**Kick-off: small fluorescence reader for eight-tube strips**

Labs that prepare DNA and protein samples on liquid-handling robots now carry each strip to a bench instrument to measure its concentration. They want a small lidded fluorescence reader that stands on the robot's deck and takes one strip at a time. A host computer runs it; it needs no screen or keys. We plan 1,500 a year.

**Must fit**
- Strips of eight clear 0.2 ml tubes: 9 mm pitch, 17° cone, 21 mm long, 7 mm rims, open or with caps up to 3 mm high.
- Dyes excited by blue light near 470 nm that glow green near 520 nm.
- USB-C for 5 V and data, 500 mA at most. The robot's serial lead has a mini-USB B outline.
- A deck adapter with two M3 screws, 50 mm apart.

**Targets**
- Shut, no more than 115 mm wide, 60 mm deep and 115 mm high; under 300 g.
- Reads samples from 25 µl up, and finds 0.02 ng/µl of double-stranded DNA in a lit room.
- The strip goes in and out straight from above, with at least 6 mm of tube standing clear to grip.
- The lid opens with less than 5 N, and stays open and shut by itself.
- Survives 30 N on the free edge of the open lid, and 50 N on a strip pushed home.
- A 0.2 ml spill at the wells must not reach the electronics.
- Indoors, 15 to 30 °C; wiped with water or 70% ethanol.

**Who makes it**
A small plastics moulder with a milling shop and board assembly. Its moulds can have straight side slides but no lifters. Assembly is by hand at one bench.

The designer's answer:

**Light first**

The hard target is 0.02 ng/µl in a lit room. Blue light must reach the dye without reaching the detector, and room light must reach neither. The least sample, 25 µl, lies in the bottom few millimetres of the cone, so the optics have to look there.

I could carry one lamp and detector along the strip. With 63 mm of travel and a head of some 20 mm it would fit the width. But it adds a motor, a guide and a home sensor under wells that get spilled on, and every position error changes the reading. I choose eight fixed channels, and accept eight calibrations.

Lamp and detector could face each other across the tube, but then the filter alone must stop the direct beam. I set them at 90°: blue light enters from behind, and the detector looks up from below the tip. The beam's axis lies 2.3 mm above the tip and its port is 2.5 mm across, so its upper edge is 3.25 mm above the tube's inner floor. The cone holds about 17 µl to that height, which leaves room under 25.

Each channel has an LED, a 5 mm lens of 8 mm focal length, a 460–480 nm filter, the tube, a 500–535 nm filter, a second lens and a silicon photomultiplier. One 70 x 7 x 1 mm strip of filter serves all eight channels on each side. Each filter lies dry between two foam gaskets, squeezed from 1 to 0.7 mm, and the lenses between a gasket and their holder, so no lens or filter is glued and a filter can be taken out and cleaned.

**The block that holds the tubes**

Wells, beam ports and filter slots must agree with each other, so they belong in one piece. Moulded, it would be a lump 20 mm thick that sinks as it cools, with cores from three directions. At 1,500 a year I mill it from 6061 bar in four set-ups and anodise it black. Each tube bears on its cone over about 9 mm of height, and the tip hangs free 2.5 mm above the floor of the lower filter slot.

The block stands 1.5 mm through the deck, and the rims stand 7 mm above the block. Its ears are clamped between the two shells' upper screw posts.

**Keeping the room out**

White plastic passes light. Sealing the whole lid would mean a light-tight rim some 290 mm round, crossing the case's seam. Instead a black EPDM hood inside the lid closes on the block's chamfer, along a lip of about 180 mm. The lip is 0.85 mm thick, and the chamfer bends it up by 0.5 mm. The seam is then outside the dark chamber.

The hood's floor is also 0.85 mm thick. It is dished so that its middle lies 0.8 mm below the rims of an open strip and springs the tubes home. Above the rims there is 4.05 mm once the rubber is counted, so a 3 mm cap has 1.05 mm to spare.

**Splitting the case**

A deep tub with a deck on top is the obvious case. Drawn upward, it needs 0.74 mm of draft per side over 85 mm, slides for both ports and hinge, and boards fitted down a narrow well. I split it front from rear instead. Each half is 25 mm deep, loses 0.2 mm to draft, and lies open like a tray during assembly. The price is a seam across the deck. The shells are PC-ABS with 2.3 mm walls. The front mould is open-and-shut; the rear needs one slide, for the ports. The lid takes slides for its pin bores and grip ribs, the yoke for its bores; neither needs a lifter. Whether the moulder can also cure the EPDM hood is still to be asked.

A foam frame on the block's flange, squeezed from 2 to 1.4 mm under the deck, closes the window and the seam beside it. Each well is shut below and behind by gasket and filter, so what runs into a well should stay there until it is rinsed out.

**The hinge**

Pin bores run across the draw of the rear shell, and its side walls stand in the way of slides. So the knuckles go on a separate yoke, which lies in a closed recess in the back and is held by two screws. Two loose 2.5 x 16 mm steel pins pass through yoke and lid lugs, and the recess's walls trap them. No opening leads from the hinge to the boards.

The lid opens to 107°, where its rim meets the yoke, and the case beside it, 3.5 mm below the axis. That is a short lever: 30 N x 50 mm / 3.5 mm = about 430 N at the stop. The pins hold that and the hand's 30 N, so 230 N per lug. Beside the bore a lug has 9 x 2.5 mm left, so the mean stress is about 10 MPa, and perhaps three times that at the hole's edge. PC-ABS yields near 50 MPa, so it carries this for a push in the middle; how the lugs share a push at a corner is to be worked out. The yoke has only 1.25 mm behind its bores, so I make it of PBT with 30% glass.

Past upright, the lid's weight holds it open. To hold it shut, a moulded snap would depend on tenths of a millimetre of overlap. I use two pairs of 20 x 5 x 5 mm magnets, 6.2 mm apart in height, whose pull changes slowly with the gap. A fifth magnet works a Hall sensor, so that the reader refuses to measure with the lid ajar.

**Boards and bought parts**

The main board stands on four posts in the rear shell, with its sockets behind a bezel in the right wall. The LED and detector boards are screwed through their lens holders to the block. A folded aluminium shield covers the detector's amplifier. Lenses, filters, magnets, pins, screws, nuts, feet and leads are bought.

**Order of assembly**

The optical unit is built on the block first. The front shell lies on its face and takes the deck magnets, two M3 nuts and the optical unit from above. The main board and bezel go into the rear shell, both leads are plugged in with the shells side by side, and four 2.2 x 13 mm screws close the case from behind. The lid comes last, with its hood, magnets, pins and yoke, and the yoke's two screws hold it all.

**Check against the brief**

- Size: met, 100 x 50.5 x 101 mm over the grip ribs and feet.
- Mass: I budget 250 g and my tally may reach 270; to be weighed.
- Strip and caps: met for open strips and low caps, by 17° wells 9 mm apart. A 3 mm cap leaves 1.05 mm on nominal sizes; a roof 1 mm lower would save about 2 g but leave 0.05 mm, less than mouldings vary. Such a cap pushes the hood's floor up, so the lid's closing on tall caps is to be tested.
- Dyes: met by the two filter bands.
- 25 µl: met by geometry, with the beam covered at about 17 µl.
- 0.02 ng/µl in a lit room: to be tested.
- Grip: met, 7 mm above the block and 8.5 above the deck. The open lid stays behind the wells.
- Lid force: estimated at 3.1 N; to be tested, as is staying open and shut. The reader weighs only about 2.5 N, so that pull tips it unless the adapter or a hand holds it.
- 30 N on the open lid: lugs hold on paper for a push in the middle. If the stop bears on the yoke, its screws take 30 N x 58 mm / 8.6 mm, about 100 N each. If it bears on the case beside the yoke, the pins pull the yoke with the whole 460 N: 230 N a screw, and some 300 N with prying. That is a weak spot, to be tested. The pull-out from 4.9 mm of thread must be worked out before release; if it falls short, the lid's rim must be relieved over the case, so that only the yoke stops it.
- 50 N on a strip: to be tested. Pushed at an end tube, one ear takes 50 x 73.8 / 84.6 = 44 N, about 6 MPa on its boss, and the bosses bear about 9 mm in front of the wells, so the block also tries to tilt. That and the bosses' bending are still to be calculated; a rest under the block's rear would relieve both, but isn't in the model yet.
- Spill: to be tested. The foam covers the seam to 44.5 mm from the middle; beyond that it is a dry lap, and the case has no sealing rating. If the lap leaks, it needs a sealing bead.
- Supply: 1 W budgeted, 0.2 A at 5 V; to be tested.
- USB-C, serial lead and adapter: the adapter is met, with two M3 nuts 50 mm apart. The bezel's openings clear both sockets; that the plugs go fully home is to be tested.
- 15 to 30 °C: a thermistor corrects the detector's gain; to be tested.
- Cleaning: anodised aluminium and EPDM suit water and ethanol. PC-ABS round the screws is to be tested for crazing.

design.py (build123d, millimetres) builds the pieces and their assembly, and ends with product, the parts list, where each made piece names the folder of its shop programs. Its other words: bodies: what moves as one, the first standing still; joins: how the copies of a body hold; joints: a tree, each at 0 in the pose drawn; after: joints that move first; holds_by: the pair that keeps a setting, or hand, or load; loose: taken away before the rest moves; stops: copies that meet at the end of a range; cables: drawn only; order: each copy with the way it comes from, and how far; show: about six seconds of the product at work; prop: only held or worked on; bends: pressed aside as the other moves; yearly: how many are made in a year; spec: the ratings, loads, sizes and flows of such a product.

FILE: design.py
"""Compact fluorescence reader for one strip of eight 0.2 ml tubes."""
from math import atan, degrees, radians, tan

from build123d import *


DRAFT = 0.5  # on the walls of shells and lid
SLOPE = tan(radians(DRAFT))
X, Y, Z, MINUS_X, MINUS_Y, MINUS_Z = (1, 0, 0), (0, 1, 0), (0, 0, 1), (-1, 0, 0), (0, -1, 0), (0, 0, -1)
UP = (Align.CENTER, Align.CENTER, Align.MIN)
DOWN = (Align.CENTER, Align.CENTER, Align.MAX)

# Housing: two shells that meet at y = 0
FRONT, REAR = -1, 1
WIDTH, DEPTH, CORNER, WALL = 100, 50, 3.5, 2.3
FOOT_D, FOOT_T, FOOT_X, FOOT_Y = 9.5, 0.8, 38, 19
BASE = FOOT_T - FOOT_Y * SLOPE
LEDGE, DECK, STEP = 84.5, 86, 1.4
SEAM, LAP, LAP_T, LAP_PLAY = 0.2, 1.5, 1.1, 0.1
RIB, BURY = 1.2, 0.3  # ribs and bosses begin inside the wall
SCREW_X, SCREW_LOW, SCREW_HIGH = 42.3, 9.5, 73.5
TOWER_D, TOWER_BORE, TOWER_END, TOWER_FLOOR = 7.6, 4.8, -7, 2.5
BOSS_D, PILOT, SCREW_HOLE = 4.8, 1.8, 2.6  # for 2.2 tapping screws
NUT_X, NUT_AF, NUT_T, NUT_HOLE = 25, 5.5, 2.4, 3.4  # M3, for a deck adapter

# Lid and hinge
RIM, TOP, LID_WALL, LID_ROOF, LID_LIP, LID_CHAMFER = 84.8, 101, 2.2, 1.6, 1.1, 1.5
GRIP_RIBS, GRIP_LONGEST, GRIP_SHORTER, GRIP_Z, GRIP_PITCH, GRIP_W, GRIP_H = 6, 30, 4, 95.7, 1.3, 0.7, 0.5
NOTCH_W, NOTCH_Y = 40, 19.6
NOTCH_Z, NOTCH_WALL, LUG_R, LUG_W, LUG_PLAY = 77.5, 1.6, 2.6, 9, 0.25
HINGE_Y, HINGE_Z = DEPTH / 2 - LUG_R, 81.3
LUG_X = NOTCH_W / 2 - LUG_PLAY - LUG_W / 2
YOKE_W, YOKE_Z, YOKE_PLAY, YOKE_WEB = 47, 73.5, 0.15, 3.1
YOKE_SCREW_X, YOKE_SCREW_Z, DRAIN_W, DRAIN_H = 3.3, 82.1, 6, 0.6
PIN_D, PIN_L, PIN_PLAY = 2.5, 16, 0.2
PIN_END = YOKE_W / 2 - PIN_PLAY / 2
OPEN = 2 * degrees(atan((RIM - HINGE_Z) / LUG_R))  # the lid's rim meets the yoke

# Hood, 40 Shore A
CEILING = TOP - LID_ROOF
HOOD_L, HOOD_W, HOOD_R, HOOD_SHOULDER, HOOD_BRIM, HOOD_BRIM_T = 84, 32, 6, 88.6, 0.8, 4
POCKET_L, POCKET_W, POCKET_R, BEAD_W = 74, 18, 2, 3.4
BEAD_Z = 86.5
HOOD_SKIN, LIP_W, VENT = 0.85, 2.5, 2
DISH_W, DISH_H, DISH_PRESS = 4, 1.5, 0.8
MAGNET_L, MAGNET_W, MAGNET_T, MAGNET_X = 20, 5, 5, 25  # all five with north up
LID_MAGNET_Y, LID_MAGNET_Z, DECK_MAGNET_Y, DECK_MAGNET_Z = 12.5, 89.6, -15.9, 78.4
CATCHES = (-MAGNET_X, MAGNET_X)
LID_MAGNETS = [*[(x, -LID_MAGNET_Y) for x in CATCHES], (MAGNET_X, LID_MAGNET_Y)]  # the third works the lid's Hall sensor

# Tubes and wells: 0.2 ml PCR strip, pitch 9, cone of 17 degrees
TUBES, PITCH, CONE = 8, 9, 17
TUBE_D, TUBE_L, TUBE_CONE_L, TUBE_RIM = 6, 21, 11, 7
TUBE_TOP = 94.5
TAPER = tan(radians(CONE / 2))
SHOULDER = TUBE_TOP - TUBE_L + TUBE_CONE_L
WELL_MOUTH, WELL_LEAD = 6.4, 0.5  # the standard hole for a 0.2 ml tube
ROW = [(k - (TUBES - 1) / 2) * PITCH for k in range(TUBES)]

# Tube block
BLOCK_L, BLOCK_W, BLOCK_R, BLOCK_TOP, BLOCK_CHAMFER, WINDOW_PLAY = 76, 20, 3, 87.5, 1.5, 0.2
BLOCK_BOTTOM, BEAM, SIDE_PORT, BOTTOM_PORT = 65.5, 75.8, 2.5, 3.2
EAR_L, EAR_R, EAR_PILOT, EAR_PILOT_L = 92, 4.5, 5.1, 1.5  # the front shell's upper bosses enter the ears
SQUEEZED = 0.7  # what is left of a foam gasket's thickness
DECK_GASKET_L, DECK_GASKET_T, DECK_GASKET_R = 89, 2, 6
FLANGE_W, FLANGE_Z, FLANGE_TOP = 26, 80.7, DECK - WALL - SQUEEZED * DECK_GASKET_T
SLOT_L, SLOT_W, SLOT_R, SLOT_DEPTH = 72, 7.4, 1.5, 5.5
M2, M2_CORE, M2_HOLE, M2_THREAD, M2_DRILLED, WASHER_T = 2, 1.6, 2.4, 4.5, 5.2, 0.5

# Optics, the same dry stack behind the wells and under them: gasket, filter, gasket, lenses, holder, gasket, board
FILTER_L, FILTER_W, FILTER_T, LENS_D, LENS_EDGE, LENS_BULGE = 70, 7, 1, 5, 1.2, 0.84
GASKET_L, GASKET_T, GASKET_HOLE = 71.6, 1, 3.4
FILTER_Z = SQUEEZED * GASKET_T - SLOT_DEPTH
TONGUE_Z = FILTER_Z + FILTER_T + SQUEEZED * GASKET_T
LENS_Z = TONGUE_Z + 1.7  # its crown enters the gasket's hole, whose edge holds it
HOLDER_L, HOLDER_EDGES, HOLDER_T, TONGUE_W = 74, (-10.5, 4.6), 2.4, 7.2
CELL_L, CELL_W, APERTURE, POST_D, STAND_OFF = 6.6, 5, 4, 5.6, 6
FIX_OFF, FIX_X = 7.5, (-27, 0, 27)
SHIELD_L, SHIELD_T, SHIELD_R, SHIELD_H, SHIELD_PLAY, SPACER_D, SPACER_L = 61, 1, 1, 6, 0.8, 4, 3

# Ports in the right wall
PORT_Y, PORT_Z, BEZEL_L, BEZEL_W, BEZEL_T, BEZEL_PLAY, BEZEL_LEDGE = 14.3, 31.5, 35.6, 7.4, 1.1, 0.4, 0.7
BEZEL_X = WIDTH / 2 - (PORT_Y + BEZEL_W / 2) * SLOPE - BEZEL_T
LAMP_Z, SERIAL_Z, USB_Z = 43.4, 33.1, 21.7
LAMP_W, LAMP_H, PIPE_FLANGE, PIPE_T, PIPE_TAIL = 3, 5.8, 0.9, 1, 1.4
USB_W, USB_H, USB_R = 4, 10, 1.5  # round a USB-C receptacle
SERIAL_W, SERIAL_H, SERIAL_NARROW, SERIAL_OFF = 4.3, 8.3, 7.2, -0.25  # round a mini-USB B receptacle

# Boards: left, right, lower and upper edge, from the ports' middle or the row of channels
BOARD_T, BOARD_HOLE = 1.6, 2.5
MAIN_Y, MAIN_EDGES = 16, (-33, 47.1, -16.5, 18.5)
MAIN_HOLES = [(x, y) for x in (-29, 33) for y in (-12.5, 14.5)]
LED_EDGES, DETECTOR_EDGES = (-37, 37, -24.5, 3.4), (-38.5, 38.5, -14, 8)
FIXINGS = [(x, -FIX_OFF) for x in FIX_X]
MAIN_LED_PLUG, MAIN_DETECTOR_PLUG, LED_PLUG, DETECTOR_PLUG = (-14, 12), (-23, 0), (-33.5, -17.2), (-35, -3)


def section(y):
    """Parallel to the seam, with x to the right and z up; its normal points to the front."""
    return Plane.XZ.offset(-y)


def tub(side, width, low, high, depth, corner=0, start=0):
    """A drafted block from the seam toward one wall, with rounded upright corners."""
    with BuildPart() as block:
        with BuildSketch(section(side * start)), Locations((0, (low + high) / 2)):
            Rectangle(width, high - low)
        extrude(amount=depth - start, dir=(0, side, 0), taper=DRAFT)
        if corner:
            far = block.faces().sort_by(Axis.Y)[-1 if side == REAR else 0]
            fillet(far.edges().filter_by(Axis.Z), corner)
    return block.part


def shell_outside(side):
    with BuildPart() as outside:
        for inset, low, high, edge in ((0, BASE, LEDGE, 1.2), (STEP, LEDGE - WALL, DECK, 0.6)):
            block = tub(side, WIDTH - 2 * inset, low, high, DEPTH / 2 - inset, CORNER - inset)
            flats = block.faces().sort_by(Axis.Z)
            add(block.fillet(edge, [e for f in (flats[0], flats[-1]) for e in f.edges() if abs(e.center().Y) > 1]))
    return outside.part


def room_outline(more=0):
    with BuildSketch() as outline:
        with Locations((0, (BASE + DECK) / 2)):
            Rectangle(WIDTH - 2 * (WALL - more), DECK - BASE - 2 * (WALL - more))
        fillet(outline.vertices().group_by(Axis.Y)[-1], 3 + more)
        fillet(outline.vertices().group_by(Axis.Y)[0], 1.2 + more)
    return outline.sketch


def shell_room(side):
    with BuildPart() as room:
        with BuildSketch(section(0)):
            add(room_outline())
        extrude(amount=DEPTH / 2 - WALL, dir=(0, side, 0), taper=DRAFT)
        fillet(room.faces().sort_by(Axis.Y)[-1 if side == REAR else 0].edges(), 0.8)
    return room.part


def nut_cage(side):
    """A channel on the floor that traps half of a nut."""
    floor = BASE + WALL
    with BuildPart() as cage:
        with BuildSketch(section(side * (DEPTH / 2 - WALL / 2))), Locations((0, floor + NUT_T / 2 + 0.7)):
            Rectangle(NUT_AF + 2 * RIB + 0.4, NUT_T + 2.4)
        extrude(amount=DEPTH / 2 - WALL / 2 - side * LAP, dir=(0, -side, 0), taper=DRAFT)
        add(tub(side, 3.4, floor - 0.8, floor + NUT_T + 0.2, DEPTH / 2 - WALL, start=-LAP), mode=Mode.SUBTRACT)
        with Locations((0, 0, floor)):
            Box(NUT_AF + 0.2, 4.8, NUT_T + 0.2, align=UP, mode=Mode.SUBTRACT)
    return cage.part


def post(side, x, z, d, end, tied=True):
    """A drafted boss from the front or rear wall to y = end, tied to the side wall by a rib."""
    root = side * (DEPTH / 2 - WALL + BURY)
    length = abs(end - root)
    with BuildPart() as boss:
        with BuildSketch(section(root)), Locations((x, z)):
            Circle(d / 2 + length * SLOPE)
        extrude(amount=length, dir=(0, -side, 0), taper=DRAFT)
        if tied:
            reach = WIDTH / 2 - WALL + BURY - abs(x)
            with BuildSketch(section(root)), Locations((x + reach / 2 * x / abs(x), z)):
                Rectangle(reach, RIB + 0.2)
            extrude(amount=min(length, abs(root) - LAP) - WALL, dir=(0, -side, 0), taper=DRAFT)
    return boss.part


def deck_window(side):
    return tub(side, BLOCK_L + 2 * WINDOW_PLAY, DECK - WALL - 0.5, DECK + 1, BLOCK_W / 2 + WINDOW_PLAY, BLOCK_R + WINDOW_PLAY, -2 * LAP)


def window_lead_in(side):
    """Lets the deck's edge ride up on its gasket."""
    with BuildPart() as ramp:
        with BuildSketch(Plane.XY.offset(FLANGE_TOP + DECK_GASKET_T + 0.2)):
            RectangleRounded(BLOCK_L, BLOCK_W, BLOCK_R)
        extrude(amount=DECK_GASKET_T, dir=(0, side, -1))
    return ramp.part


def magnet_pocket():
    """A trough under the deck, open toward the block's flange and cored behind."""
    mouth, floor = MAGNET_W / 2 + DECK_MAGNET_Y + 0.1, DECK_MAGNET_Z - 0.1
    with BuildPart() as pocket:
        with BuildSketch(section(WALL / 2 - DEPTH / 2)), Locations((0, floor - RIB)):
            Rectangle(MAGNET_L + 2 * RIB + 0.5, LEDGE - 0.3 - floor + RIB, align=(Align.CENTER, Align.MIN))
        extrude(amount=DEPTH / 2 - WALL / 2 + mouth, dir=Y, taper=DRAFT)
        add(tub(FRONT, MAGNET_L + 0.3, floor, DECK, MAGNET_W / 2 - DECK_MAGNET_Y, start=-mouth), mode=Mode.SUBTRACT)
        add(tub(FRONT, MAGNET_L - 1.5, floor + 0.2, DECK, DEPTH / 2, start=-mouth), mode=Mode.SUBTRACT)
    return pocket.part


def nut_slot(side):
    """Half of the hole under a nut, open to the seam."""
    with BuildPart() as slot:
        with BuildSketch(), Locations((0, -side * LAP)):
            SlotCenterToCenter(2 * LAP, NUT_HOLE, rotation=90)
        extrude(amount=SCREW_LOW)
    return slot.part


def make_front_shell():
    with BuildPart() as shell:
        add(shell_outside(FRONT))
        split(bisect_by=section(-SEAM))
        with BuildSketch(section(-SEAM)):
            add(room_outline(LAP_T))
        extrude(amount=-(SEAM + LAP))
        add(shell_room(FRONT), mode=Mode.SUBTRACT)
        with BuildSketch(section(0)):
            add(room_outline())
        extrude(amount=-LAP, mode=Mode.SUBTRACT)
        add([deck_window(FRONT), window_lead_in(FRONT)], mode=Mode.SUBTRACT)
        with Locations((-NUT_X, 0), (NUT_X, 0)):
            add(nut_cage(FRONT))
            add(nut_slot(FRONT), mode=Mode.SUBTRACT)
        for x in (-SCREW_X, SCREW_X):
            for z, end in ((SCREW_LOW, TOWER_END), (SCREW_HIGH, EAR_PILOT_L - BLOCK_W / 2)):
                add(post(FRONT, x, z, BOSS_D, end))
                with BuildSketch(section(end)), Locations((x, z)):
                    Circle(PILOT / 2)
                extrude(amount=DEPTH / 2 - WALL + end, taper=DRAFT, mode=Mode.SUBTRACT)
        with Locations(*[(x, 0) for x in CATCHES]):
            add(magnet_pocket())
    return shell.part


def sunk(width, low, y):
    """A drafted hollow in the back, open at the top; the sizes hold at its floor, y."""
    deep = DEPTH / 2 - y
    with BuildPart() as hollow:
        with BuildSketch(section(DEPTH / 2)), Locations((0, low - deep * SLOPE)):
            Rectangle(width + 2 * deep * SLOPE, DECK + 1 - low, align=(Align.CENTER, Align.MIN))
        extrude(amount=deep, taper=DRAFT)
    return hollow.part


def rear_hollows():
    """What is sunk into the back: the yoke's recess with its drain and two blind holes, and the screw towers' bores."""
    with BuildPart() as hollows:
        add([sunk(YOKE_W + 2 * YOKE_PLAY, YOKE_Z, NOTCH_Y), sunk(DRAIN_W, YOKE_Z - DRAIN_H, NOTCH_Y)])
        with BuildSketch(section(NOTCH_Y)), Locations((0, YOKE_SCREW_Z)), GridLocations(2 * YOKE_SCREW_X, 0, 2, 1):
            Circle(PILOT / 2)
        extrude(amount=NOTCH_Y - FLANGE_W / 2 - RIB, taper=DRAFT)
        deep = DEPTH / 2 - TOWER_END - TOWER_FLOOR
        with BuildSketch(section(DEPTH / 2)), Locations(*[(x, z) for x in (-SCREW_X, SCREW_X) for z in (SCREW_LOW, SCREW_HIGH)]):
            Circle(TOWER_BORE / 2 + deep * SLOPE)
        extrude(amount=deep, taper=DRAFT)
    return hollows.part


def port_recess():
    with BuildPart() as recess:
        with BuildSketch(Plane.YZ.offset(BEZEL_X)), Locations((PORT_Y, PORT_Z)):
            SlotOverall(BEZEL_L + 2 * BEZEL_PLAY, BEZEL_W + 2 * BEZEL_PLAY, rotation=90)
        extrude(amount=WALL)
        with BuildSketch(Plane.YZ.offset(BEZEL_X)), Locations((PORT_Y, PORT_Z)):
            SlotOverall(BEZEL_L - 2 * BEZEL_LEDGE, BEZEL_W - 2 * BEZEL_LEDGE, rotation=90)
        extrude(amount=-WALL)
    return recess.part


def make_rear_shell():
    with BuildPart() as shell:
        add(shell_outside(REAR))
        add(shell_room(REAR), mode=Mode.SUBTRACT)
        with Locations((-NUT_X, 0), (NUT_X, 0)):
            add(nut_cage(REAR))
        with BuildSketch(section(0)):
            add(room_outline(LAP_T + LAP_PLAY))
        extrude(amount=-(LAP + SEAM), mode=Mode.SUBTRACT)
        add([deck_window(REAR), window_lead_in(REAR)], mode=Mode.SUBTRACT)
        with Locations((-NUT_X, 0), (NUT_X, 0)):
            add(nut_slot(REAR), mode=Mode.SUBTRACT)
        # Closed walls round the yoke's recess, and the bosses for its screws
        for x, width, low, y in ((0, YOKE_W + 2 * (YOKE_PLAY + NOTCH_WALL), YOKE_Z - NOTCH_WALL, NOTCH_Y - NOTCH_WALL),
                                 *[(s * YOKE_SCREW_X, BOSS_D, YOKE_SCREW_Z - BOSS_D / 2, FLANGE_W / 2 + 0.3) for s in (-1, 1)]):
            with BuildSketch(section(DEPTH / 2 - WALL + BURY)) as wall, Locations((x, low)):
                Rectangle(width, LEDGE - low, align=(Align.CENTER, Align.MIN))
                fillet(wall.vertices().group_by(Axis.Y)[0], NOTCH_WALL)
            extrude(amount=DEPTH / 2 - WALL + BURY - y, taper=DRAFT)
        for x in (-SCREW_X, SCREW_X):
            for z in (SCREW_LOW, SCREW_HIGH):
                add(post(REAR, x, z, TOWER_D, TOWER_END))
                with BuildSketch(section(TOWER_END)), Locations((x, z)):
                    Circle(SCREW_HOLE / 2)
                extrude(amount=-TOWER_FLOOR, mode=Mode.SUBTRACT)
        seat = MAIN_Y + BOARD_T
        for x, y in MAIN_HOLES:
            add(post(REAR, x, PORT_Z + y, BOSS_D, seat, tied=False))
            with BuildSketch(section(seat)), Locations((x, PORT_Z + y)):
                Circle(PILOT / 2)
            extrude(amount=DEPTH / 2 - 0.7 * WALL - seat, dir=Y, taper=DRAFT, mode=Mode.SUBTRACT)
        add([rear_hollows(), port_recess()], mode=Mode.SUBTRACT)
    return shell.part


def pin_bores():
    """Blind inside, so that the walls of the yoke's recess trap the pins."""
    with BuildPart() as bores:
        with BuildSketch(Plane.YZ.offset(PIN_END - PIN_L - PIN_PLAY)), Locations((HINGE_Y, HINGE_Z)):
            Circle((PIN_D + PIN_PLAY) / 2)
        extrude(amount=PIN_L + 1)
        mirror(about=Plane.YZ)
    return bores.part


def yoke_core():
    """Hollows the yoke's hidden face under the middle knuckle."""
    return tub(REAR, 2 * (LUG_X - LUG_R) - LUG_W, YOKE_Z + NOTCH_WALL, NOTCH_Z + 0.5, DEPTH / 2 - YOKE_WEB, start=NOTCH_Y)


def make_hinge_yoke():
    """Lies flush in the back and carries both the pins and the open stop, with a knuckle on each side of each lug."""
    middle = tub(REAR, 2 * (LUG_X - LUG_PLAY) - LUG_W, NOTCH_Z - 1, LEDGE, DEPTH / 2, start=NOTCH_Y)
    with BuildPart() as yoke:
        add(tub(REAR, YOKE_W, YOKE_Z, DECK + 1, DEPTH / 2, start=NOTCH_Y))
        add(shell_outside(REAR), mode=Mode.INTERSECT)
        add(sunk(NOTCH_W, NOTCH_Z, NOTCH_Y), mode=Mode.SUBTRACT)
        add(middle.fillet(LUG_R, [middle.faces().sort_by(Axis.Y)[-1].edges().sort_by(Axis.Z)[-1]]))
        add([sunk(2 * YOKE_SCREW_X + TOWER_BORE, YOKE_SCREW_Z - TOWER_BORE / 2, NOTCH_Y + YOKE_WEB), pin_bores()], mode=Mode.SUBTRACT)
        with BuildSketch(section(NOTCH_Y)), Locations((0, YOKE_SCREW_Z)), GridLocations(2 * YOKE_SCREW_X, 0, 2, 1):
            Circle(SCREW_HOLE / 2)
        extrude(amount=-YOKE_WEB, mode=Mode.SUBTRACT)
        add(yoke_core(), mode=Mode.SUBTRACT)
    return yoke.part


def lid_outside():
    with BuildPart() as outside:
        with BuildSketch():
            RectangleRounded(WIDTH, DEPTH, CORNER)
        extrude(amount=TOP - RIM, taper=DRAFT)
        chamfer(outside.faces().sort_by(Axis.Z)[-1].edges(), LID_CHAMFER)
        fillet(outside.edges().filter_by_position(Axis.Z, TOP - RIM - 1.2 * LID_CHAMFER, TOP - RIM + 1), 0.8)
    return outside.part


def lug():
    """An eye under the lid's rim."""
    front, skin, axis, high = HINGE_Y - LUG_R, DEPTH / 2 - LID_LIP / 2, HINGE_Z - RIM, CEILING - RIM + BURY
    with BuildPart() as eye:
        with BuildSketch(Plane.YZ):
            with BuildLine():
                Polyline((front, axis), (front - (high - axis) * SLOPE, high), (DEPTH / 2 - LID_LIP, high), (skin, 0), (DEPTH / 2, 0), (DEPTH / 2, axis))
                ThreePointArc((DEPTH / 2, axis), (HINGE_Y, axis - LUG_R), (front, axis))
            make_face()
        extrude(amount=LUG_W / 2, both=True)
        draft(eye.faces().filter_by(Axis.X), Plane.XY, -DRAFT)
    return eye.part


def make_lid():
    """Its origin is the middle of its rim."""
    high = CEILING - RIM
    with BuildPart() as rebate:  # its ceiling lies on the deck's front half
        with BuildSketch():
            RectangleRounded(WIDTH - 2 * LID_LIP, DEPTH - 2 * LID_LIP, CORNER - LID_LIP)
        extrude(amount=WALL)
        split(bisect_by=Plane((0, 0, DECK - RIM), z_dir=(0, -SLOPE, 1)), keep=Keep.BOTTOM)
    with BuildPart() as lid:
        add(lid_outside())
        with BuildSketch():
            RectangleRounded(WIDTH - 2 * LID_WALL, DEPTH - 2 * LID_WALL, 1.5)
        extrude(amount=high, taper=DRAFT, mode=Mode.SUBTRACT)
        fillet(lid.edges().filter_by_position(Axis.Z, high - 0.01, high + 0.01), 1)
        add(rebate.part, mode=Mode.SUBTRACT)
        with BuildSketch(), Locations((0, DEPTH / 2 - LID_WALL)):  # full wall over the notch, for the stop
            Rectangle(2 * LUG_X, LID_WALL - LID_LIP / 2, align=(Align.CENTER, Align.MIN))
        extrude(amount=WALL)
        with GridLocations(2 * LUG_X, 0, 2, 1):
            add(lug())
        with Locations((0, 0, -RIM)):
            add(pin_bores(), mode=Mode.SUBTRACT)
        with BuildSketch(section(-DEPTH / 2 + GRIP_H)):
            for k in range(GRIP_RIBS):
                with Locations((0, GRIP_Z - RIM - k * GRIP_PITCH)):
                    SlotOverall(GRIP_LONGEST - k * GRIP_SHORTER, GRIP_W)
        extrude(amount=2 * GRIP_H)
        fillet(lid.edges().group_by(Axis.Y)[0], 0.25)
        # Crosses that place the hood and hold its magnets down
        with BuildSketch(Plane.XY.offset(high)), Locations(*LID_MAGNETS):
            Rectangle(MAGNET_L - 0.2, 0.6 * LID_ROOF)
            Rectangle(0.6 * LID_ROOF, MAGNET_W - 0.2)
        extrude(amount=LID_MAGNET_Z + MAGNET_T + 0.2 - CEILING, taper=DRAFT)
    return lid.part


def over_dish(z):
    """The room over the hood's dished floor, whose flat middle lies at z, up to the lid's ceiling."""
    length, radius = POCKET_L + 2 * LIP_W, POCKET_R + LIP_W
    with BuildPart() as room:
        with BuildSketch(Plane.XY.offset(z + DISH_H - CEILING)) as edge:
            RectangleRounded(length, POCKET_W, radius)
        extrude(amount=CEILING - z - DISH_H)
        extrude(edge.sketch, amount=-DISH_H, taper=degrees(atan(DISH_W / DISH_H)))
    return room.part


def hood_chamber():
    """Its mouth is framed by a thin lip, which the block's chamfer bends up by 0.5."""
    with BuildPart() as chamber:
        for length, width, radius, low, high in (
                (POCKET_L, POCKET_W, POCKET_R, BEAD_Z, BEAD_Z + HOOD_SKIN),
                (POCKET_L + 2 * LIP_W, POCKET_W + 2 * LIP_W, POCKET_R + LIP_W, BEAD_Z + HOOD_SKIN, HOOD_SHOULDER),
                (POCKET_L + 2 * LIP_W, POCKET_W, POCKET_R + LIP_W, HOOD_SHOULDER, CEILING)):
            with BuildSketch(Plane.XY.offset(low - CEILING)):
                RectangleRounded(length, width, radius)
            extrude(amount=high - low)
        add(over_dish(TUBE_TOP - DISH_PRESS), mode=Mode.SUBTRACT)
    return chamber.part


def hood_hollows():
    """What is sunk into the hood's upper face: the room over its floor, a vent for that, and the magnets' pockets."""
    with BuildPart() as hollows:
        add(over_dish(TUBE_TOP - DISH_PRESS + HOOD_SKIN))
        with Locations((0, HOOD_W / 2)):
            Box(VENT, HOOD_W, VENT / 2, align=DOWN)
        with Locations(*LID_MAGNETS):
            Box(MAGNET_L, MAGNET_W, CEILING - LID_MAGNET_Z, align=DOWN)
    return hollows.part


def make_hood():
    """Black rubber cap whose thin floor springs the tubes home and gives way to their caps; its origin is the middle of its upper face."""
    with BuildPart() as hood:
        for length, width, radius, deep, edge in (
                (HOOD_L + 2 * HOOD_BRIM, HOOD_W + 2 * HOOD_BRIM, HOOD_R + HOOD_BRIM, HOOD_BRIM_T, 0.5),
                (HOOD_L, HOOD_W, HOOD_R, CEILING - HOOD_SHOULDER, 0.8),
                (POCKET_L + 2 * BEAD_W, POCKET_W + 2 * BEAD_W, POCKET_R + BEAD_W, CEILING - BEAD_Z, 1)):
            with BuildSketch():
                RectangleRounded(length, width, radius)
            extrude(amount=-deep)
            fillet(hood.faces().sort_by(Axis.Z)[0].edges(), edge)
        add([hood_chamber(), hood_hollows()], mode=Mode.SUBTRACT)
    return hood.part


def cone_z(d):
    """Where a well's cone has this diameter, from the block's top."""
    return SHOULDER - BLOCK_TOP + (d - TUBE_D) / 2 / TAPER


def make_tube_block():
    """Its origin is the middle of its top."""
    bottom, flange, beam = BLOCK_BOTTOM - BLOCK_TOP, FLANGE_Z - BLOCK_TOP, BEAM - BLOCK_TOP
    back, front, under = Plane((0, BLOCK_W / 2, beam), MINUS_X, Y), Plane((0, -BLOCK_W / 2, beam), X, MINUS_Y), Plane((0, 0, bottom), MINUS_X, MINUS_Z)
    with BuildPart() as well:
        with BuildSketch(Plane.XZ):
            Polygon((0, 0), (0, bottom), (BOTTOM_PORT / 2, bottom), (BOTTOM_PORT / 2, cone_z(BOTTOM_PORT)), (WELL_MOUTH / 2, cone_z(WELL_MOUTH)),
                    (WELL_MOUTH / 2, -WELL_LEAD), (WELL_MOUTH / 2 + WELL_LEAD, 0), align=None)
        revolve(axis=Axis.Z)
    with BuildPart() as block:
        with BuildSketch():
            RectangleRounded(BLOCK_L, BLOCK_W, BLOCK_R)
        extrude(amount=FLANGE_TOP - BLOCK_TOP)
        chamfer(block.faces().sort_by(Axis.Z)[-1].edges(), BLOCK_CHAMFER)
        with Locations((0, 0, flange)):
            Box(EAR_L, FLANGE_W, FLANGE_TOP - FLANGE_Z, align=UP)
            Box(EAR_L, BLOCK_W, FLANGE_Z - BLOCK_BOTTOM, align=DOWN)
        with BuildSketch(section(TOWER_END)), Locations((0, flange)), GridLocations(BLOCK_L + BLOCK_W, 0, 2, 1):
            RectangleRounded(BLOCK_W, 2 * BLOCK_W, EAR_R, align=(Align.CENTER, Align.MAX))
        extrude(amount=-BLOCK_W, mode=Mode.SUBTRACT)
        with Locations(front), Locations((0, SCREW_HIGH - BEAM)), GridLocations(2 * SCREW_X, 0, 2, 1):
            CounterBoreHole(SCREW_HOLE / 2, EAR_PILOT / 2, EAR_PILOT_L)
        with GridLocations(PITCH, 0, TUBES, 1):
            add(well.part, mode=Mode.SUBTRACT)
        with Locations(back), GridLocations(PITCH, 0, TUBES, 1):
            Cylinder(SIDE_PORT / 2, BLOCK_W / 2, align=DOWN, mode=Mode.SUBTRACT)
        with BuildSketch(back, under, front):  # the front slot only lightens it
            RectangleRounded(SLOT_L, SLOT_W, SLOT_R)
        extrude(amount=-SLOT_DEPTH, mode=Mode.SUBTRACT)
        with Locations(back, under), Locations(*FIXINGS):
            Cylinder(M2 / 2, M2_THREAD, align=DOWN, mode=Mode.SUBTRACT)
            Cylinder(M2_CORE / 2, M2_DRILLED, align=DOWN, mode=Mode.SUBTRACT)
    return block.part


def make_lens_holder():
    """Lies on the block with z = 0; its tongue shuts the filter's slot to light, and eight dark cells keep the channels apart."""
    low, high = HOLDER_EDGES
    cells = STAND_OFF - SQUEEZED * GASKET_T
    with BuildPart() as holder:
        with BuildSketch(), Locations((0, high)):
            RectangleRounded(HOLDER_L, high - low, 1.5, align=(Align.CENTER, Align.MAX))
        extrude(amount=HOLDER_T, taper=DRAFT)
        for end in (cells, TONGUE_Z):
            with BuildSketch():
                RectangleRounded(GASKET_L, TONGUE_W, SLOT_R)
            extrude(amount=end, taper=DRAFT)
        chamfer(holder.faces().sort_by(Axis.Z)[0].edges(), 0.2)
        with BuildSketch(Plane.XY.offset(HOLDER_T)), Locations(*FIXINGS):
            Circle(POST_D / 2)
        extrude(amount=STAND_OFF - HOLDER_T, taper=DRAFT)
        with BuildSketch(Plane.XY.offset(HOLDER_T)), Locations(*FIXINGS):
            Rectangle(HOLDER_T, FIX_OFF - CELL_W / 2 - 0.3, align=(Align.CENTER, Align.MIN))
        extrude(amount=cells - HOLDER_T - 0.5, taper=DRAFT)
        with BuildSketch(Plane.XY.offset(cells)), GridLocations(PITCH, 0, TUBES, 1):
            RectangleRounded(CELL_L, CELL_W, 1.5)
        extrude(amount=-cells, taper=1, mode=Mode.SUBTRACT)
        with GridLocations(PITCH, 0, TUBES, 1):
            Cylinder(APERTURE / 2, -LENS_Z, align=DOWN, mode=Mode.SUBTRACT)
        with Locations((0, 0, LENS_Z)), GridLocations(PITCH, 0, TUBES, 1):
            Cylinder(LENS_D / 2 + 0.05, LENS_Z - TONGUE_Z, align=DOWN, mode=Mode.SUBTRACT)
        with BuildSketch(), Locations(*FIXINGS):
            Circle(M2_HOLE / 2 + STAND_OFF * SLOPE)
        extrude(amount=STAND_OFF, taper=DRAFT, mode=Mode.SUBTRACT)
    return holder.part


def make_light_gasket():
    """Closed-cell EPDM foam: it keeps light and liquid in each channel."""
    with BuildPart() as gasket:
        with BuildSketch():
            RectangleRounded(GASKET_L, TONGUE_W, SLOT_R)
            with GridLocations(PITCH, 0, TUBES, 1):
                Circle(GASKET_HOLE / 2, mode=Mode.SUBTRACT)
        extrude(amount=GASKET_T)
    return gasket.part


def make_deck_gasket():
    """Closed-cell EPDM foam with a slip skin: it shuts the deck's window and seam from below."""
    with BuildPart() as gasket:
        with BuildSketch():
            RectangleRounded(DECK_GASKET_L, FLANGE_W, DECK_GASKET_R)
            RectangleRounded(BLOCK_L, BLOCK_W, BLOCK_R, mode=Mode.SUBTRACT)
        extrude(amount=DECK_GASKET_T)
    return gasket.part


def make_shield():
    """A channel under the detector board's amplifier."""
    low, high = DETECTOR_EDGES[2] - SHIELD_PLAY, DETECTOR_EDGES[3] + SHIELD_PLAY
    with BuildPart() as shield:
        with BuildSketch(Plane.YZ) as channel:
            for out, mode in ((SHIELD_T, Mode.ADD), (0, Mode.SUBTRACT)):
                with Locations(((low + high) / 2, SHIELD_H)):
                    RectangleRounded(high - low + 2 * out, 2 * (SHIELD_H - SHIELD_T + out), SHIELD_R + out, mode=mode)
            split(bisect_by=Plane.XZ.offset(-SHIELD_H))
        extrude(amount=SHIELD_L / 2, both=True)
        with Locations(*FIXINGS):
            Hole(M2_HOLE / 2)
    return shield.part


def make_port_bezel():
    """z points out of the wall, x to the back."""
    with BuildPart() as bezel:
        with BuildSketch():
            SlotOverall(BEZEL_L, BEZEL_W, rotation=90)
            with Locations((0, USB_Z - PORT_Z)):
                RectangleRounded(USB_W, USB_H, USB_R, mode=Mode.SUBTRACT)
            with Locations((SERIAL_OFF, SERIAL_Z - PORT_Z)):
                RectangleRounded(SERIAL_W, SERIAL_NARROW, 0.3, mode=Mode.SUBTRACT)
                with Locations((-SERIAL_W / 2, 0)):
                    RectangleRounded(0.6 * SERIAL_W, SERIAL_H, 0.3, align=(Align.MIN, Align.CENTER), mode=Mode.SUBTRACT)
            with Locations((0, LAMP_Z - PORT_Z)):
                RectangleRounded(LAMP_W + 0.2, LAMP_H + 0.2, 0.4, mode=Mode.SUBTRACT)
        extrude(amount=BEZEL_T)
        chamfer(bezel.faces().sort_by(Axis.Z)[-1].edges(), 0.2)
        # Tongues that centre it in the wall's opening
        with BuildSketch():
            SlotOverall(BEZEL_L - 2 * BEZEL_LEDGE - 0.2, BEZEL_W - 2 * BEZEL_LEDGE - 0.2, rotation=90)
            Rectangle(BEZEL_W, BEZEL_L - 2 * BEZEL_LEDGE - 2.4, mode=Mode.SUBTRACT)
        extrude(amount=-BEZEL_T)
    return bezel.part


def make_light_pipe():
    with BuildPart() as pipe:
        with BuildSketch():
            RectangleRounded(LAMP_W, LAMP_H, 0.3)
        extrude(amount=BEZEL_T - 0.1)
        with BuildSketch():  # flange and tail
            RectangleRounded(LAMP_W + 2 * PIPE_FLANGE, LAMP_H + PIPE_FLANGE, 0.8)
        extrude(amount=-PIPE_T)
        with BuildSketch(Plane.XY.offset(-PIPE_T)):
            RectangleRounded(LAMP_W, LAMP_H, 0.3)
        extrude(amount=-PIPE_TAIL, taper=2)
    return pipe.part


def board(edges, holes):
    left, right, low, high = edges
    with BuildPart() as card:
        with BuildSketch():
            with Locations((left, low)):
                RectangleRounded(right - left, high - low, 1, align=Align.MIN)
            with Locations(*holes):
                Circle(BOARD_HOLE / 2, mode=Mode.SUBTRACT)
        extrude(amount=BOARD_T)
    return card.part


def make_main_board():
    return board(MAIN_EDGES, MAIN_HOLES)


def make_led_board():
    return board(LED_EDGES, FIXINGS)


def make_detector_board():
    return board(DETECTOR_EDGES, FIXINGS)


# Bought parts

def make_tube_strip():
    """Its origin is the middle of its rims' plane."""
    r, wall, cone = TUBE_D / 2, 0.3, TUBE_CONE_L - TUBE_L
    tip = r - TUBE_CONE_L * TAPER
    with BuildPart() as tube:
        with BuildSketch(Plane.XZ) as half:
            Polygon((0, -TUBE_L), (tip, -TUBE_L), (r, cone), (r, -0.5), (TUBE_RIM / 2, -0.5), (TUBE_RIM / 2, 0), (r - wall, 0),
                    (r - wall, cone), (tip - wall, wall - TUBE_L), (0, wall - TUBE_L), align=None)
            fillet(half.vertices().filter_by(lambda v: v.X > 0 and v.Y < 1 - TUBE_L), 0.8)
        revolve(axis=Axis.Z)
    with BuildPart() as strip:
        with BuildSketch(Plane.XY.offset(-5)):
            Rectangle((TUBES - 1) * PITCH, 2)
            with GridLocations(PITCH, 0, TUBES, 1):
                Circle(TUBE_RIM / 2)
                Circle(r - wall / 2, mode=Mode.SUBTRACT)
        extrude(amount=0.5)
        with GridLocations(PITCH, 0, TUBES, 1):
            add(tube.part)
    return strip.part


def make_lens():
    with BuildPart() as lens:
        with BuildSketch(Plane.XZ):
            with BuildLine():
                TangentArc((0, LENS_EDGE + LENS_BULGE), (LENS_D / 2, LENS_EDGE), tangent=(1, 0))
                Polyline((LENS_D / 2, LENS_EDGE), (LENS_D / 2, 0), (0, 0), (0, LENS_EDGE + LENS_BULGE))
            make_face()
        revolve(axis=Axis.Z)
    return lens.part


def make_round(d, length, bore=0):
    with BuildPart() as part:
        Cylinder(d / 2, length, align=UP)
        if bore:
            Hole(bore / 2)
    return part.part


def make_slab(length, width, thickness):
    with BuildPart() as slab:
        Box(length, width, thickness, align=UP)
    return slab.part


def make_nut():
    with BuildPart() as nut:
        with BuildSketch():
            RegularPolygon(NUT_AF / 2, 6, major_radius=False, rotation=90)
            Circle(1.5, mode=Mode.SUBTRACT)
        extrude(amount=NUT_T)
    return nut.part


def make_screw(d, length, head_d, head_h):
    with BuildPart() as screw:
        Cylinder(head_d / 2, head_h, align=UP)
        fillet(screw.edges().group_by(Axis.Z)[-1], head_h / 2)
        with BuildSketch(Plane.XY.offset(head_h)):
            Rectangle(head_d / 2, d / 4)
            Rectangle(d / 4, head_d / 2)
        extrude(amount=-head_h / 2, mode=Mode.SUBTRACT)
        Cylinder(d / 2, length, align=DOWN)
    return screw.part

# Frames: the two optical stacks (z away from the block), the boards (z toward their parts), the ports
SIDE = Plane((0, BLOCK_W / 2, BEAM), (-1, 0, 0), (0, 1, 0)).location
UNDER = Plane((0, 0, BLOCK_BOTTOM), (-1, 0, 0), (0, 0, -1)).location
ON_POSTS = Location((0, 0, STAND_OFF + BOARD_T), (0, 180, 0))
ON_SPACERS = Location((0, 0, STAND_OFF + BOARD_T + SPACER_L + SHIELD_T), (0, 180, 0))
MAIN = Plane((0, MAIN_Y + BOARD_T, PORT_Z), (1, 0, 0), (0, -1, 0)).location
PORTS = Plane((BEZEL_X, PORT_Y, PORT_Z), (0, 1, 0), (1, 0, 0)).location

if __name__ == "__main__":
    holder, gasket, lens, nut = make_lens_holder(), make_light_gasket(), make_lens(), make_nut()
    glass, magnet = make_slab(FILTER_L, FILTER_W, FILTER_T), make_slab(MAGNET_L, MAGNET_W, MAGNET_T)
    pin, foot, spacer, washer = make_round(PIN_D, PIN_L), make_round(FOOT_D, FOOT_T), make_round(SPACER_D, SPACER_L, 2.2), make_round(5, WASHER_T, 2.2)
    case_screw, board_screw, hinge_screw = make_screw(2.2, 13, 4.2, 1.8), make_screw(2.2, 6.5, 4.2, 1.8), make_screw(2.2, 8, 4.2, 1.8)
    led_screw, detector_screw = make_screw(M2, 12, 4, 1.6), make_screw(M2, 16, 4, 1.6)
    assembly = Compound(children=[
        Location() * make_rear_shell(),  # Rear shell-1
        Location() * make_front_shell(),  # Front shell-1
        Pos(0, 0, RIM) * make_lid(),  # Lid-1
        Pos(0, 0, CEILING) * make_hood(),  # Hood-1
        Location() * make_hinge_yoke(),  # Hinge yoke-1
        *[Location((s * PIN_END, HINGE_Y, HINGE_Z), (0, -s * 90, 0)) * pin for s in (-1, 1)],  # Hinge pin
        *[Location((s * YOKE_SCREW_X, NOTCH_Y + YOKE_WEB, YOKE_SCREW_Z), (-90, 0, 0)) * hinge_screw for s in (-1, 1)],  # Hinge screw
        *[Pos(x, y, LID_MAGNET_Z) * magnet for x, y in LID_MAGNETS],  # Lid magnet
        *[Pos(x, DECK_MAGNET_Y, DECK_MAGNET_Z) * magnet for x in CATCHES],  # Deck magnet
        Pos(0, 0, BLOCK_TOP) * make_tube_block(),  # Tube block-1
        Pos(0, 0, FLANGE_TOP) * make_deck_gasket(),  # Deck gasket-1
        SIDE * Pos(0, 0, FILTER_Z) * glass,  # Excitation filter-1
        UNDER * Pos(0, 0, FILTER_Z) * glass,  # Emission filter-1
        *[face * holder for face in (SIDE, UNDER)],  # Lens holder
        *[face * Location((x, 0, LENS_Z), (180, 0, 0)) * lens for face in (SIDE, UNDER) for x in ROW],  # Lens
        *[face * Pos(0, 0, z) * gasket for face in (SIDE, UNDER) for z in (-SLOT_DEPTH, FILTER_Z + FILTER_T, STAND_OFF - GASKET_T)],  # Light gasket
        SIDE * ON_POSTS * make_led_board(),  # LED board-1
        UNDER * ON_POSTS * make_detector_board(),  # Detector board-1
        *[UNDER * Pos(x, y, STAND_OFF + BOARD_T) * spacer for x, y in FIXINGS],  # Spacer
        UNDER * ON_SPACERS * make_shield(),  # Shield-1
        *[face * Pos(x, y, on.position.Z) * washer for face, on in ((SIDE, ON_POSTS), (UNDER, ON_SPACERS)) for x, y in FIXINGS],  # Wave washer
        *[SIDE * Pos(x, y, ON_POSTS.position.Z + WASHER_T) * led_screw for x, y in FIXINGS],  # LED board screw
        *[UNDER * Pos(x, y, ON_SPACERS.position.Z + WASHER_T) * detector_screw for x, y in FIXINGS],  # Detector board screw
        MAIN * make_main_board(),  # Main board-1
        *[MAIN * Pos(x, y, BOARD_T) * board_screw for x, y in MAIN_HOLES],  # Main board screw
        PORTS * make_port_bezel(),  # Port bezel-1
        PORTS * Pos(0, LAMP_Z - PORT_Z) * make_light_pipe(),  # Light pipe-1
        *[Location((x, TOWER_END + TOWER_FLOOR, z), (-90, 0, 0)) * case_screw for x in (-SCREW_X, SCREW_X) for z in (SCREW_LOW, SCREW_HIGH)],  # Case screw
        *[Pos(x, 0, BASE + WALL) * nut for x in (-NUT_X, NUT_X)],  # Base nut
        *[Location((x, s * FOOT_Y, 0), (s * DRAFT, 0, 0)) * foot for x in (-FOOT_X, FOOT_X) for s in (FRONT, REAR)],  # Foot
        Pos(0, 0, TUBE_TOP) * make_tube_strip(),  # Tube strip-1
    ])


def copies(name, last, first=1):
    return [f"{name}-{k}" for k in range(first, last + 1)]


def put(names, way, travel=20):
    return {"put": [names] if isinstance(names, str) else names, "from": way, "travel": travel}


def point(frame, at, z):
    return list((frame * Pos(*at, z)).position)


WHITE, BLACK = "#e6e6e6 plastic", "#262626 plastic"
MAGNET = {"bought": "neodymium block magnet 20 x 5 x 5, N42", "material": "neodymium", "finish": "nickel", "grams": 3.8}
LIFT = 60  # takes the strip clear of the lid's swing
THUMB = [0, -DEPTH / 2 - GRIP_H, GRIP_Z - 2 * GRIP_PITCH]
CATCH = [*copies("Lid magnet", 2), *copies("Deck magnet", 2)]
LID_FORCE = [[0, 3.1], [2, 3.1], [8, 1.6], [20, 0.6], [61, 0], [OPEN, -0.2]]

product = {
    "name": "Compact 8-tube fluorescence reader",
    "yearly": 1500,
    "pieces": {
        "Rear shell": {"folder": "rear_shell", "material": "PC-ABS", "finish": WHITE},
        "Front shell": {"folder": "front_shell", "material": "PC-ABS", "finish": WHITE},
        "Lid": {"folder": "lid", "material": "PC-ABS", "finish": WHITE},
        "Hood": {"folder": "hood", "material": "rubber EPDM", "finish": "black rubber"},
        "Hinge yoke": {"folder": "hinge_yoke", "material": "PBT-GF30", "finish": WHITE},
        "Tube block": {"folder": "tube_block", "material": "aluminium 6061-T6", "finish": "black anodised"},
        "Lens holder": {"folder": "lens_holder", "material": "PC-ABS", "finish": BLACK},
        "Light gasket": {"folder": "light_gasket", "material": "foam", "finish": "black foam"},
        "Deck gasket": {"folder": "deck_gasket", "material": "foam", "finish": "black foam"},
        "Shield": {"folder": "shield", "material": "aluminium 5052-H32", "finish": "black anodised"},
        "Port bezel": {"folder": "port_bezel", "material": "PC-ABS", "finish": WHITE},
        "Light pipe": {"folder": "light_pipe", "material": "PC", "finish": "#50f096 plastic"},
        "Main board": {"folder": "main_board", "material": "FR4", "finish": "black"},
        "LED board": {"folder": "led_board", "material": "FR4", "finish": "black"},
        "Detector board": {"folder": "detector_board", "material": "FR4", "finish": "black"},
        "Lens": {"bought": "singlet lens 5 mm, plano-convex, f 8 mm, glass", "material": "glass", "finish": "clear glass", "grams": 0.08},
        "Excitation filter": {"bought": "optical band-pass filter 460-480 nm, OD 6, hard-coated, 70 x 7 x 1", "material": "glass", "finish": "blue glass", "grams": 1.2},
        "Emission filter": {"bought": "optical band-pass filter 500-535 nm, OD 6, hard-coated, 70 x 7 x 1", "material": "glass", "finish": "green glass", "grams": 1.2},
        "Lid magnet": MAGNET,
        "Deck magnet": MAGNET,
        "Hinge pin": {"bought": "dowel pin 2.5 x 16, ISO 8734, hardened stainless", "material": "stainless steel 420", "finish": "stainless steel", "grams": 0.6},
        "Spacer": {"bought": "brass spacer sleeve 4 x 2.2 x 3, tinned", "material": "brass", "finish": "nickel", "grams": 0.2},
        "Wave washer": {"bought": "DIN137 M2"},
        "LED board screw": {"bought": "ISO7045 M2x12"},
        "Detector board screw": {"bought": "ISO7045 M2x16"},
        "Main board screw": {"bought": "TAPPING 2.2x6.5"},
        "Hinge screw": {"bought": "TAPPING 2.2x8"},
        "Case screw": {"bought": "TAPPING 2.2x13"},
        "Base nut": {"bought": "ISO4032 M3"},
        "Foot": {"bought": "self-adhesive rubber foot 9.5 x 0.8", "material": "rubber", "finish": "black rubber", "grams": 0.07},
        "Tube strip": {"bought": "PCR tube strip 8 x 0.2 ml", "material": "PP medical", "finish": "clear", "grams": 0.9, "prop": True},
    },
    "bodies": {"housing": ["Rear shell-1"], "lid": ["Lid-1", "Hood-1", *copies("Lid magnet", 3)], "strip": ["Tube strip-1"]},
    "joins": [
        # The gaskets stick by their adhesive backs; the filters lie between their dry faces
        *[[gasket, "Tube block-1", "glue"] for gasket in ("Deck gasket-1", "Light gasket-1", "Light gasket-4")],
        *[[f"Light gasket-{3 * k - back}", f"Lens holder-{k}", "glue"] for k in (1, 2) for back in (0, 1)],
        *[[spacer, "Detector board-1", "solder"] for spacer in copies("Spacer", 3)],
        *[[magnet, "Front shell-1", "glue"] for magnet in copies("Deck magnet", 2)],
        *[[foot, shell, "glue"] for foot, shell in zip(copies("Foot", 4), 2 * ["Front shell-1", "Rear shell-1"])],
        ["Hood-1", "Lid-1", "glue"], ["Light pipe-1", "Port bezel-1", "glue"], ["Port bezel-1", "Rear shell-1", "glue"],
    ],
    "joints": [
        # The lid swings freely: the magnets keep it shut and its weight keeps it open
        {"name": "lid", "type": "hinge", "on": "housing", "moves": "lid", "at": [0, HINGE_Y, HINGE_Z], "axis": MINUS_X, "range": [0, OPEN], "holds_by": "hand"},
        {"name": "strip", "type": "slide", "on": "housing", "moves": "strip", "at": [0, 0, BLOCK_TOP], "axis": Z, "range": [0, LIFT], "loose": True, "after": {"lid": OPEN}},
    ],
    "stops": [
        {"joint": "lid", "at": 0, "between": ["Lid-1", "Front shell-1"]},
        {"joint": "lid", "at": OPEN, "between": ["Lid-1", "Hinge yoke-1"]},
        {"joint": "strip", "at": 0, "between": ["Tube strip-1", "Tube block-1"]},
    ],
    "bends": [["Hood-1", "Tube block-1"], ["Hood-1", "Tube strip-1"]],
    "cables": [
        {"d": 2.5, "finish": "black plastic", "through": [
            ["housing", point(SIDE * ON_POSTS, LED_PLUG, 3.7), MINUS_X], ["housing", [-44, 9, 51], MINUS_Z],
            ["housing", [-28, 3, 43.5], X], ["housing", point(MAIN, MAIN_LED_PLUG, 5), Y]]},
        {"d": 2.5, "finish": "black plastic", "through": [
            ["housing", point(UNDER * ON_POSTS, DETECTOR_PLUG, -2.1), MINUS_X], ["housing", [-44, -3, 45], MINUS_Z],
            ["housing", [-33, -3, PORT_Z], X], ["housing", point(MAIN, MAIN_DETECTOR_PLUG, 5), Y]]},
    ],
    "order": [
        {"put": ["Front shell-1"]},  # on its face, so that everything drops in from above
        put(copies("Deck magnet", 2), Y), put(copies("Base nut", 2), Y),
        {"group": "optics", "steps": [
            {"put": ["Tube block-1"]}, put("Deck gasket-1", Z),
            put("Light gasket-1", Y), put("Excitation filter-1", Y),
            {"group": "lamps", "steps": [{"put": ["Lens holder-1"]}, put("Light gasket-3", Y), put(copies("Lens", TUBES), MINUS_Y), put("Light gasket-2", MINUS_Y)]},
            put("@lamps", Y), put("LED board-1", Y), put(copies("Wave washer", 3), Y), put(copies("LED board screw", 3), Y),
            put("Light gasket-4", MINUS_Z), put("Emission filter-1", MINUS_Z),
            {"group": "eyes", "steps": [{"put": ["Lens holder-2"]}, put("Light gasket-6", MINUS_Z), put(copies("Lens", 2 * TUBES, TUBES + 1), Z), put("Light gasket-5", Z)]},
            {"group": "detector", "steps": [{"put": ["Detector board-1"]}, put(copies("Spacer", 3), MINUS_Z)]},
            put("@eyes", MINUS_Z), put("@detector", MINUS_Z), put("Shield-1", MINUS_Z),
            put(copies("Wave washer", 6, 4), MINUS_Z), put(copies("Detector board screw", 3), MINUS_Z, 25)]},
        put("@optics", Y, 30),
        {"group": "rear", "steps": [
            {"put": ["Rear shell-1"]},
            {"put": ["Main board-1"], "path": [[-3, 0, 0], [0, -40, 0]]},
            put(copies("Main board screw", 4), MINUS_Y, 40),
            {"group": "bezel", "steps": [{"put": ["Port bezel-1"]}, put("Light pipe-1", MINUS_X)]},
            put("@bezel", X)]},
        put("@rear", Y, 40),  # both leads are plugged in while it lies beside the front shell
        put(copies("Case screw", 4), Y, 45),
        put(copies("Foot", 4), MINUS_Z, 5),
        put("Tube strip-1", Z),  # an empty strip keeps dust out of the wells until the reader is unpacked
        {"group": "cover", "steps": [
            {"put": ["Hood-1"]}, put(copies("Lid magnet", 3), Z), put("Lid-1", Z),
            put("Hinge yoke-1", MINUS_Z), put("Hinge pin-1", MINUS_X), put("Hinge pin-2", X)]},
        put("@cover", Z, 25),
        put(copies("Hinge screw", 2), Y),
    ],
    "show": [
        {"move": {"lid": OPEN}, "seconds": 1.3}, {"move": {"strip": LIFT / 2}, "seconds": 1}, {"move": {"strip": 0}, "seconds": 1},
        {"move": {"lid": 0}, "seconds": 1.3}, {"light": True, "seconds": 1.5},
    ],
    "spec": {
        "size": [WIDTH, DEPTH + GRIP_H, TOP], "grams": 250, "volts": 5, "watts": 1,
        "mates": [["Tube block-1", "tube 0.2 hole"], ["Tube block-1", "pitch 9"], ["Base nut-1", "M3"]],
        "wetted": ["Tube strip-1"], "meets": ["water", "ethanol"], "range_c": [15, 30],
        "loads": [{"joint": "lid", "newtons": 30}, {"on": "Tube block-1", "newtons": 50, "way": MINUS_Z, "at": [0, 5, BLOCK_TOP]}],
        "acts": [
            {"act": "plug in", "mate": "USB-C plug", "from": 0, "to": 6.5, "grip": "Rear shell-1", "at": [WIDTH / 2, PORT_Y, USB_Z], "hold": "Front shell-1",
             "by": ["the socket's latch springs"], "curve": [[0, 0], [3, 3], [5.5, 12], [6.5, 4]], "source": "USB-C, 5 to 20 N"},
            {"act": "open the lid", "joint": "lid", "from": 0, "to": OPEN, "grip": "Lid-1", "at": THUMB, "hold": "Front shell-1",
             "by": CATCH, "curve": LID_FORCE, "source": "worked"},
            {"act": "load the strip", "joint": "strip", "from": 20, "to": 0, "grip": "Tube strip-1", "at": [ROW[0] - TUBE_D / 2, 0, TUBE_TOP], "hold": "Front shell-1",
             "by": [["Tube strip-1", "Tube block-1"]], "curve": [[20, -0.01], [1, -0.01], [0, 0.5]], "source": "worked"},
            {"act": "shut the lid", "joint": "lid", "from": OPEN, "to": 0, "grip": "Lid-1", "at": THUMB, "hold": "Front shell-1",
             "by": CATCH, "curve": [[angle, -force] for angle, force in reversed(LID_FORCE)], "source": "worked"},
            {"act": "tube from hole", "joint": "strip", "from": 0, "to": 20, "grip": "Tube strip-1", "at": [ROW[0], 0, TUBE_TOP - 2], "hold": "Front shell-1",
             "by": [["Tube strip-1", "Tube block-1"]], "curve": [[0, 0.3], [1, 0.01], [20, 0.01]], "source": "worked"},
        ],
    },
}
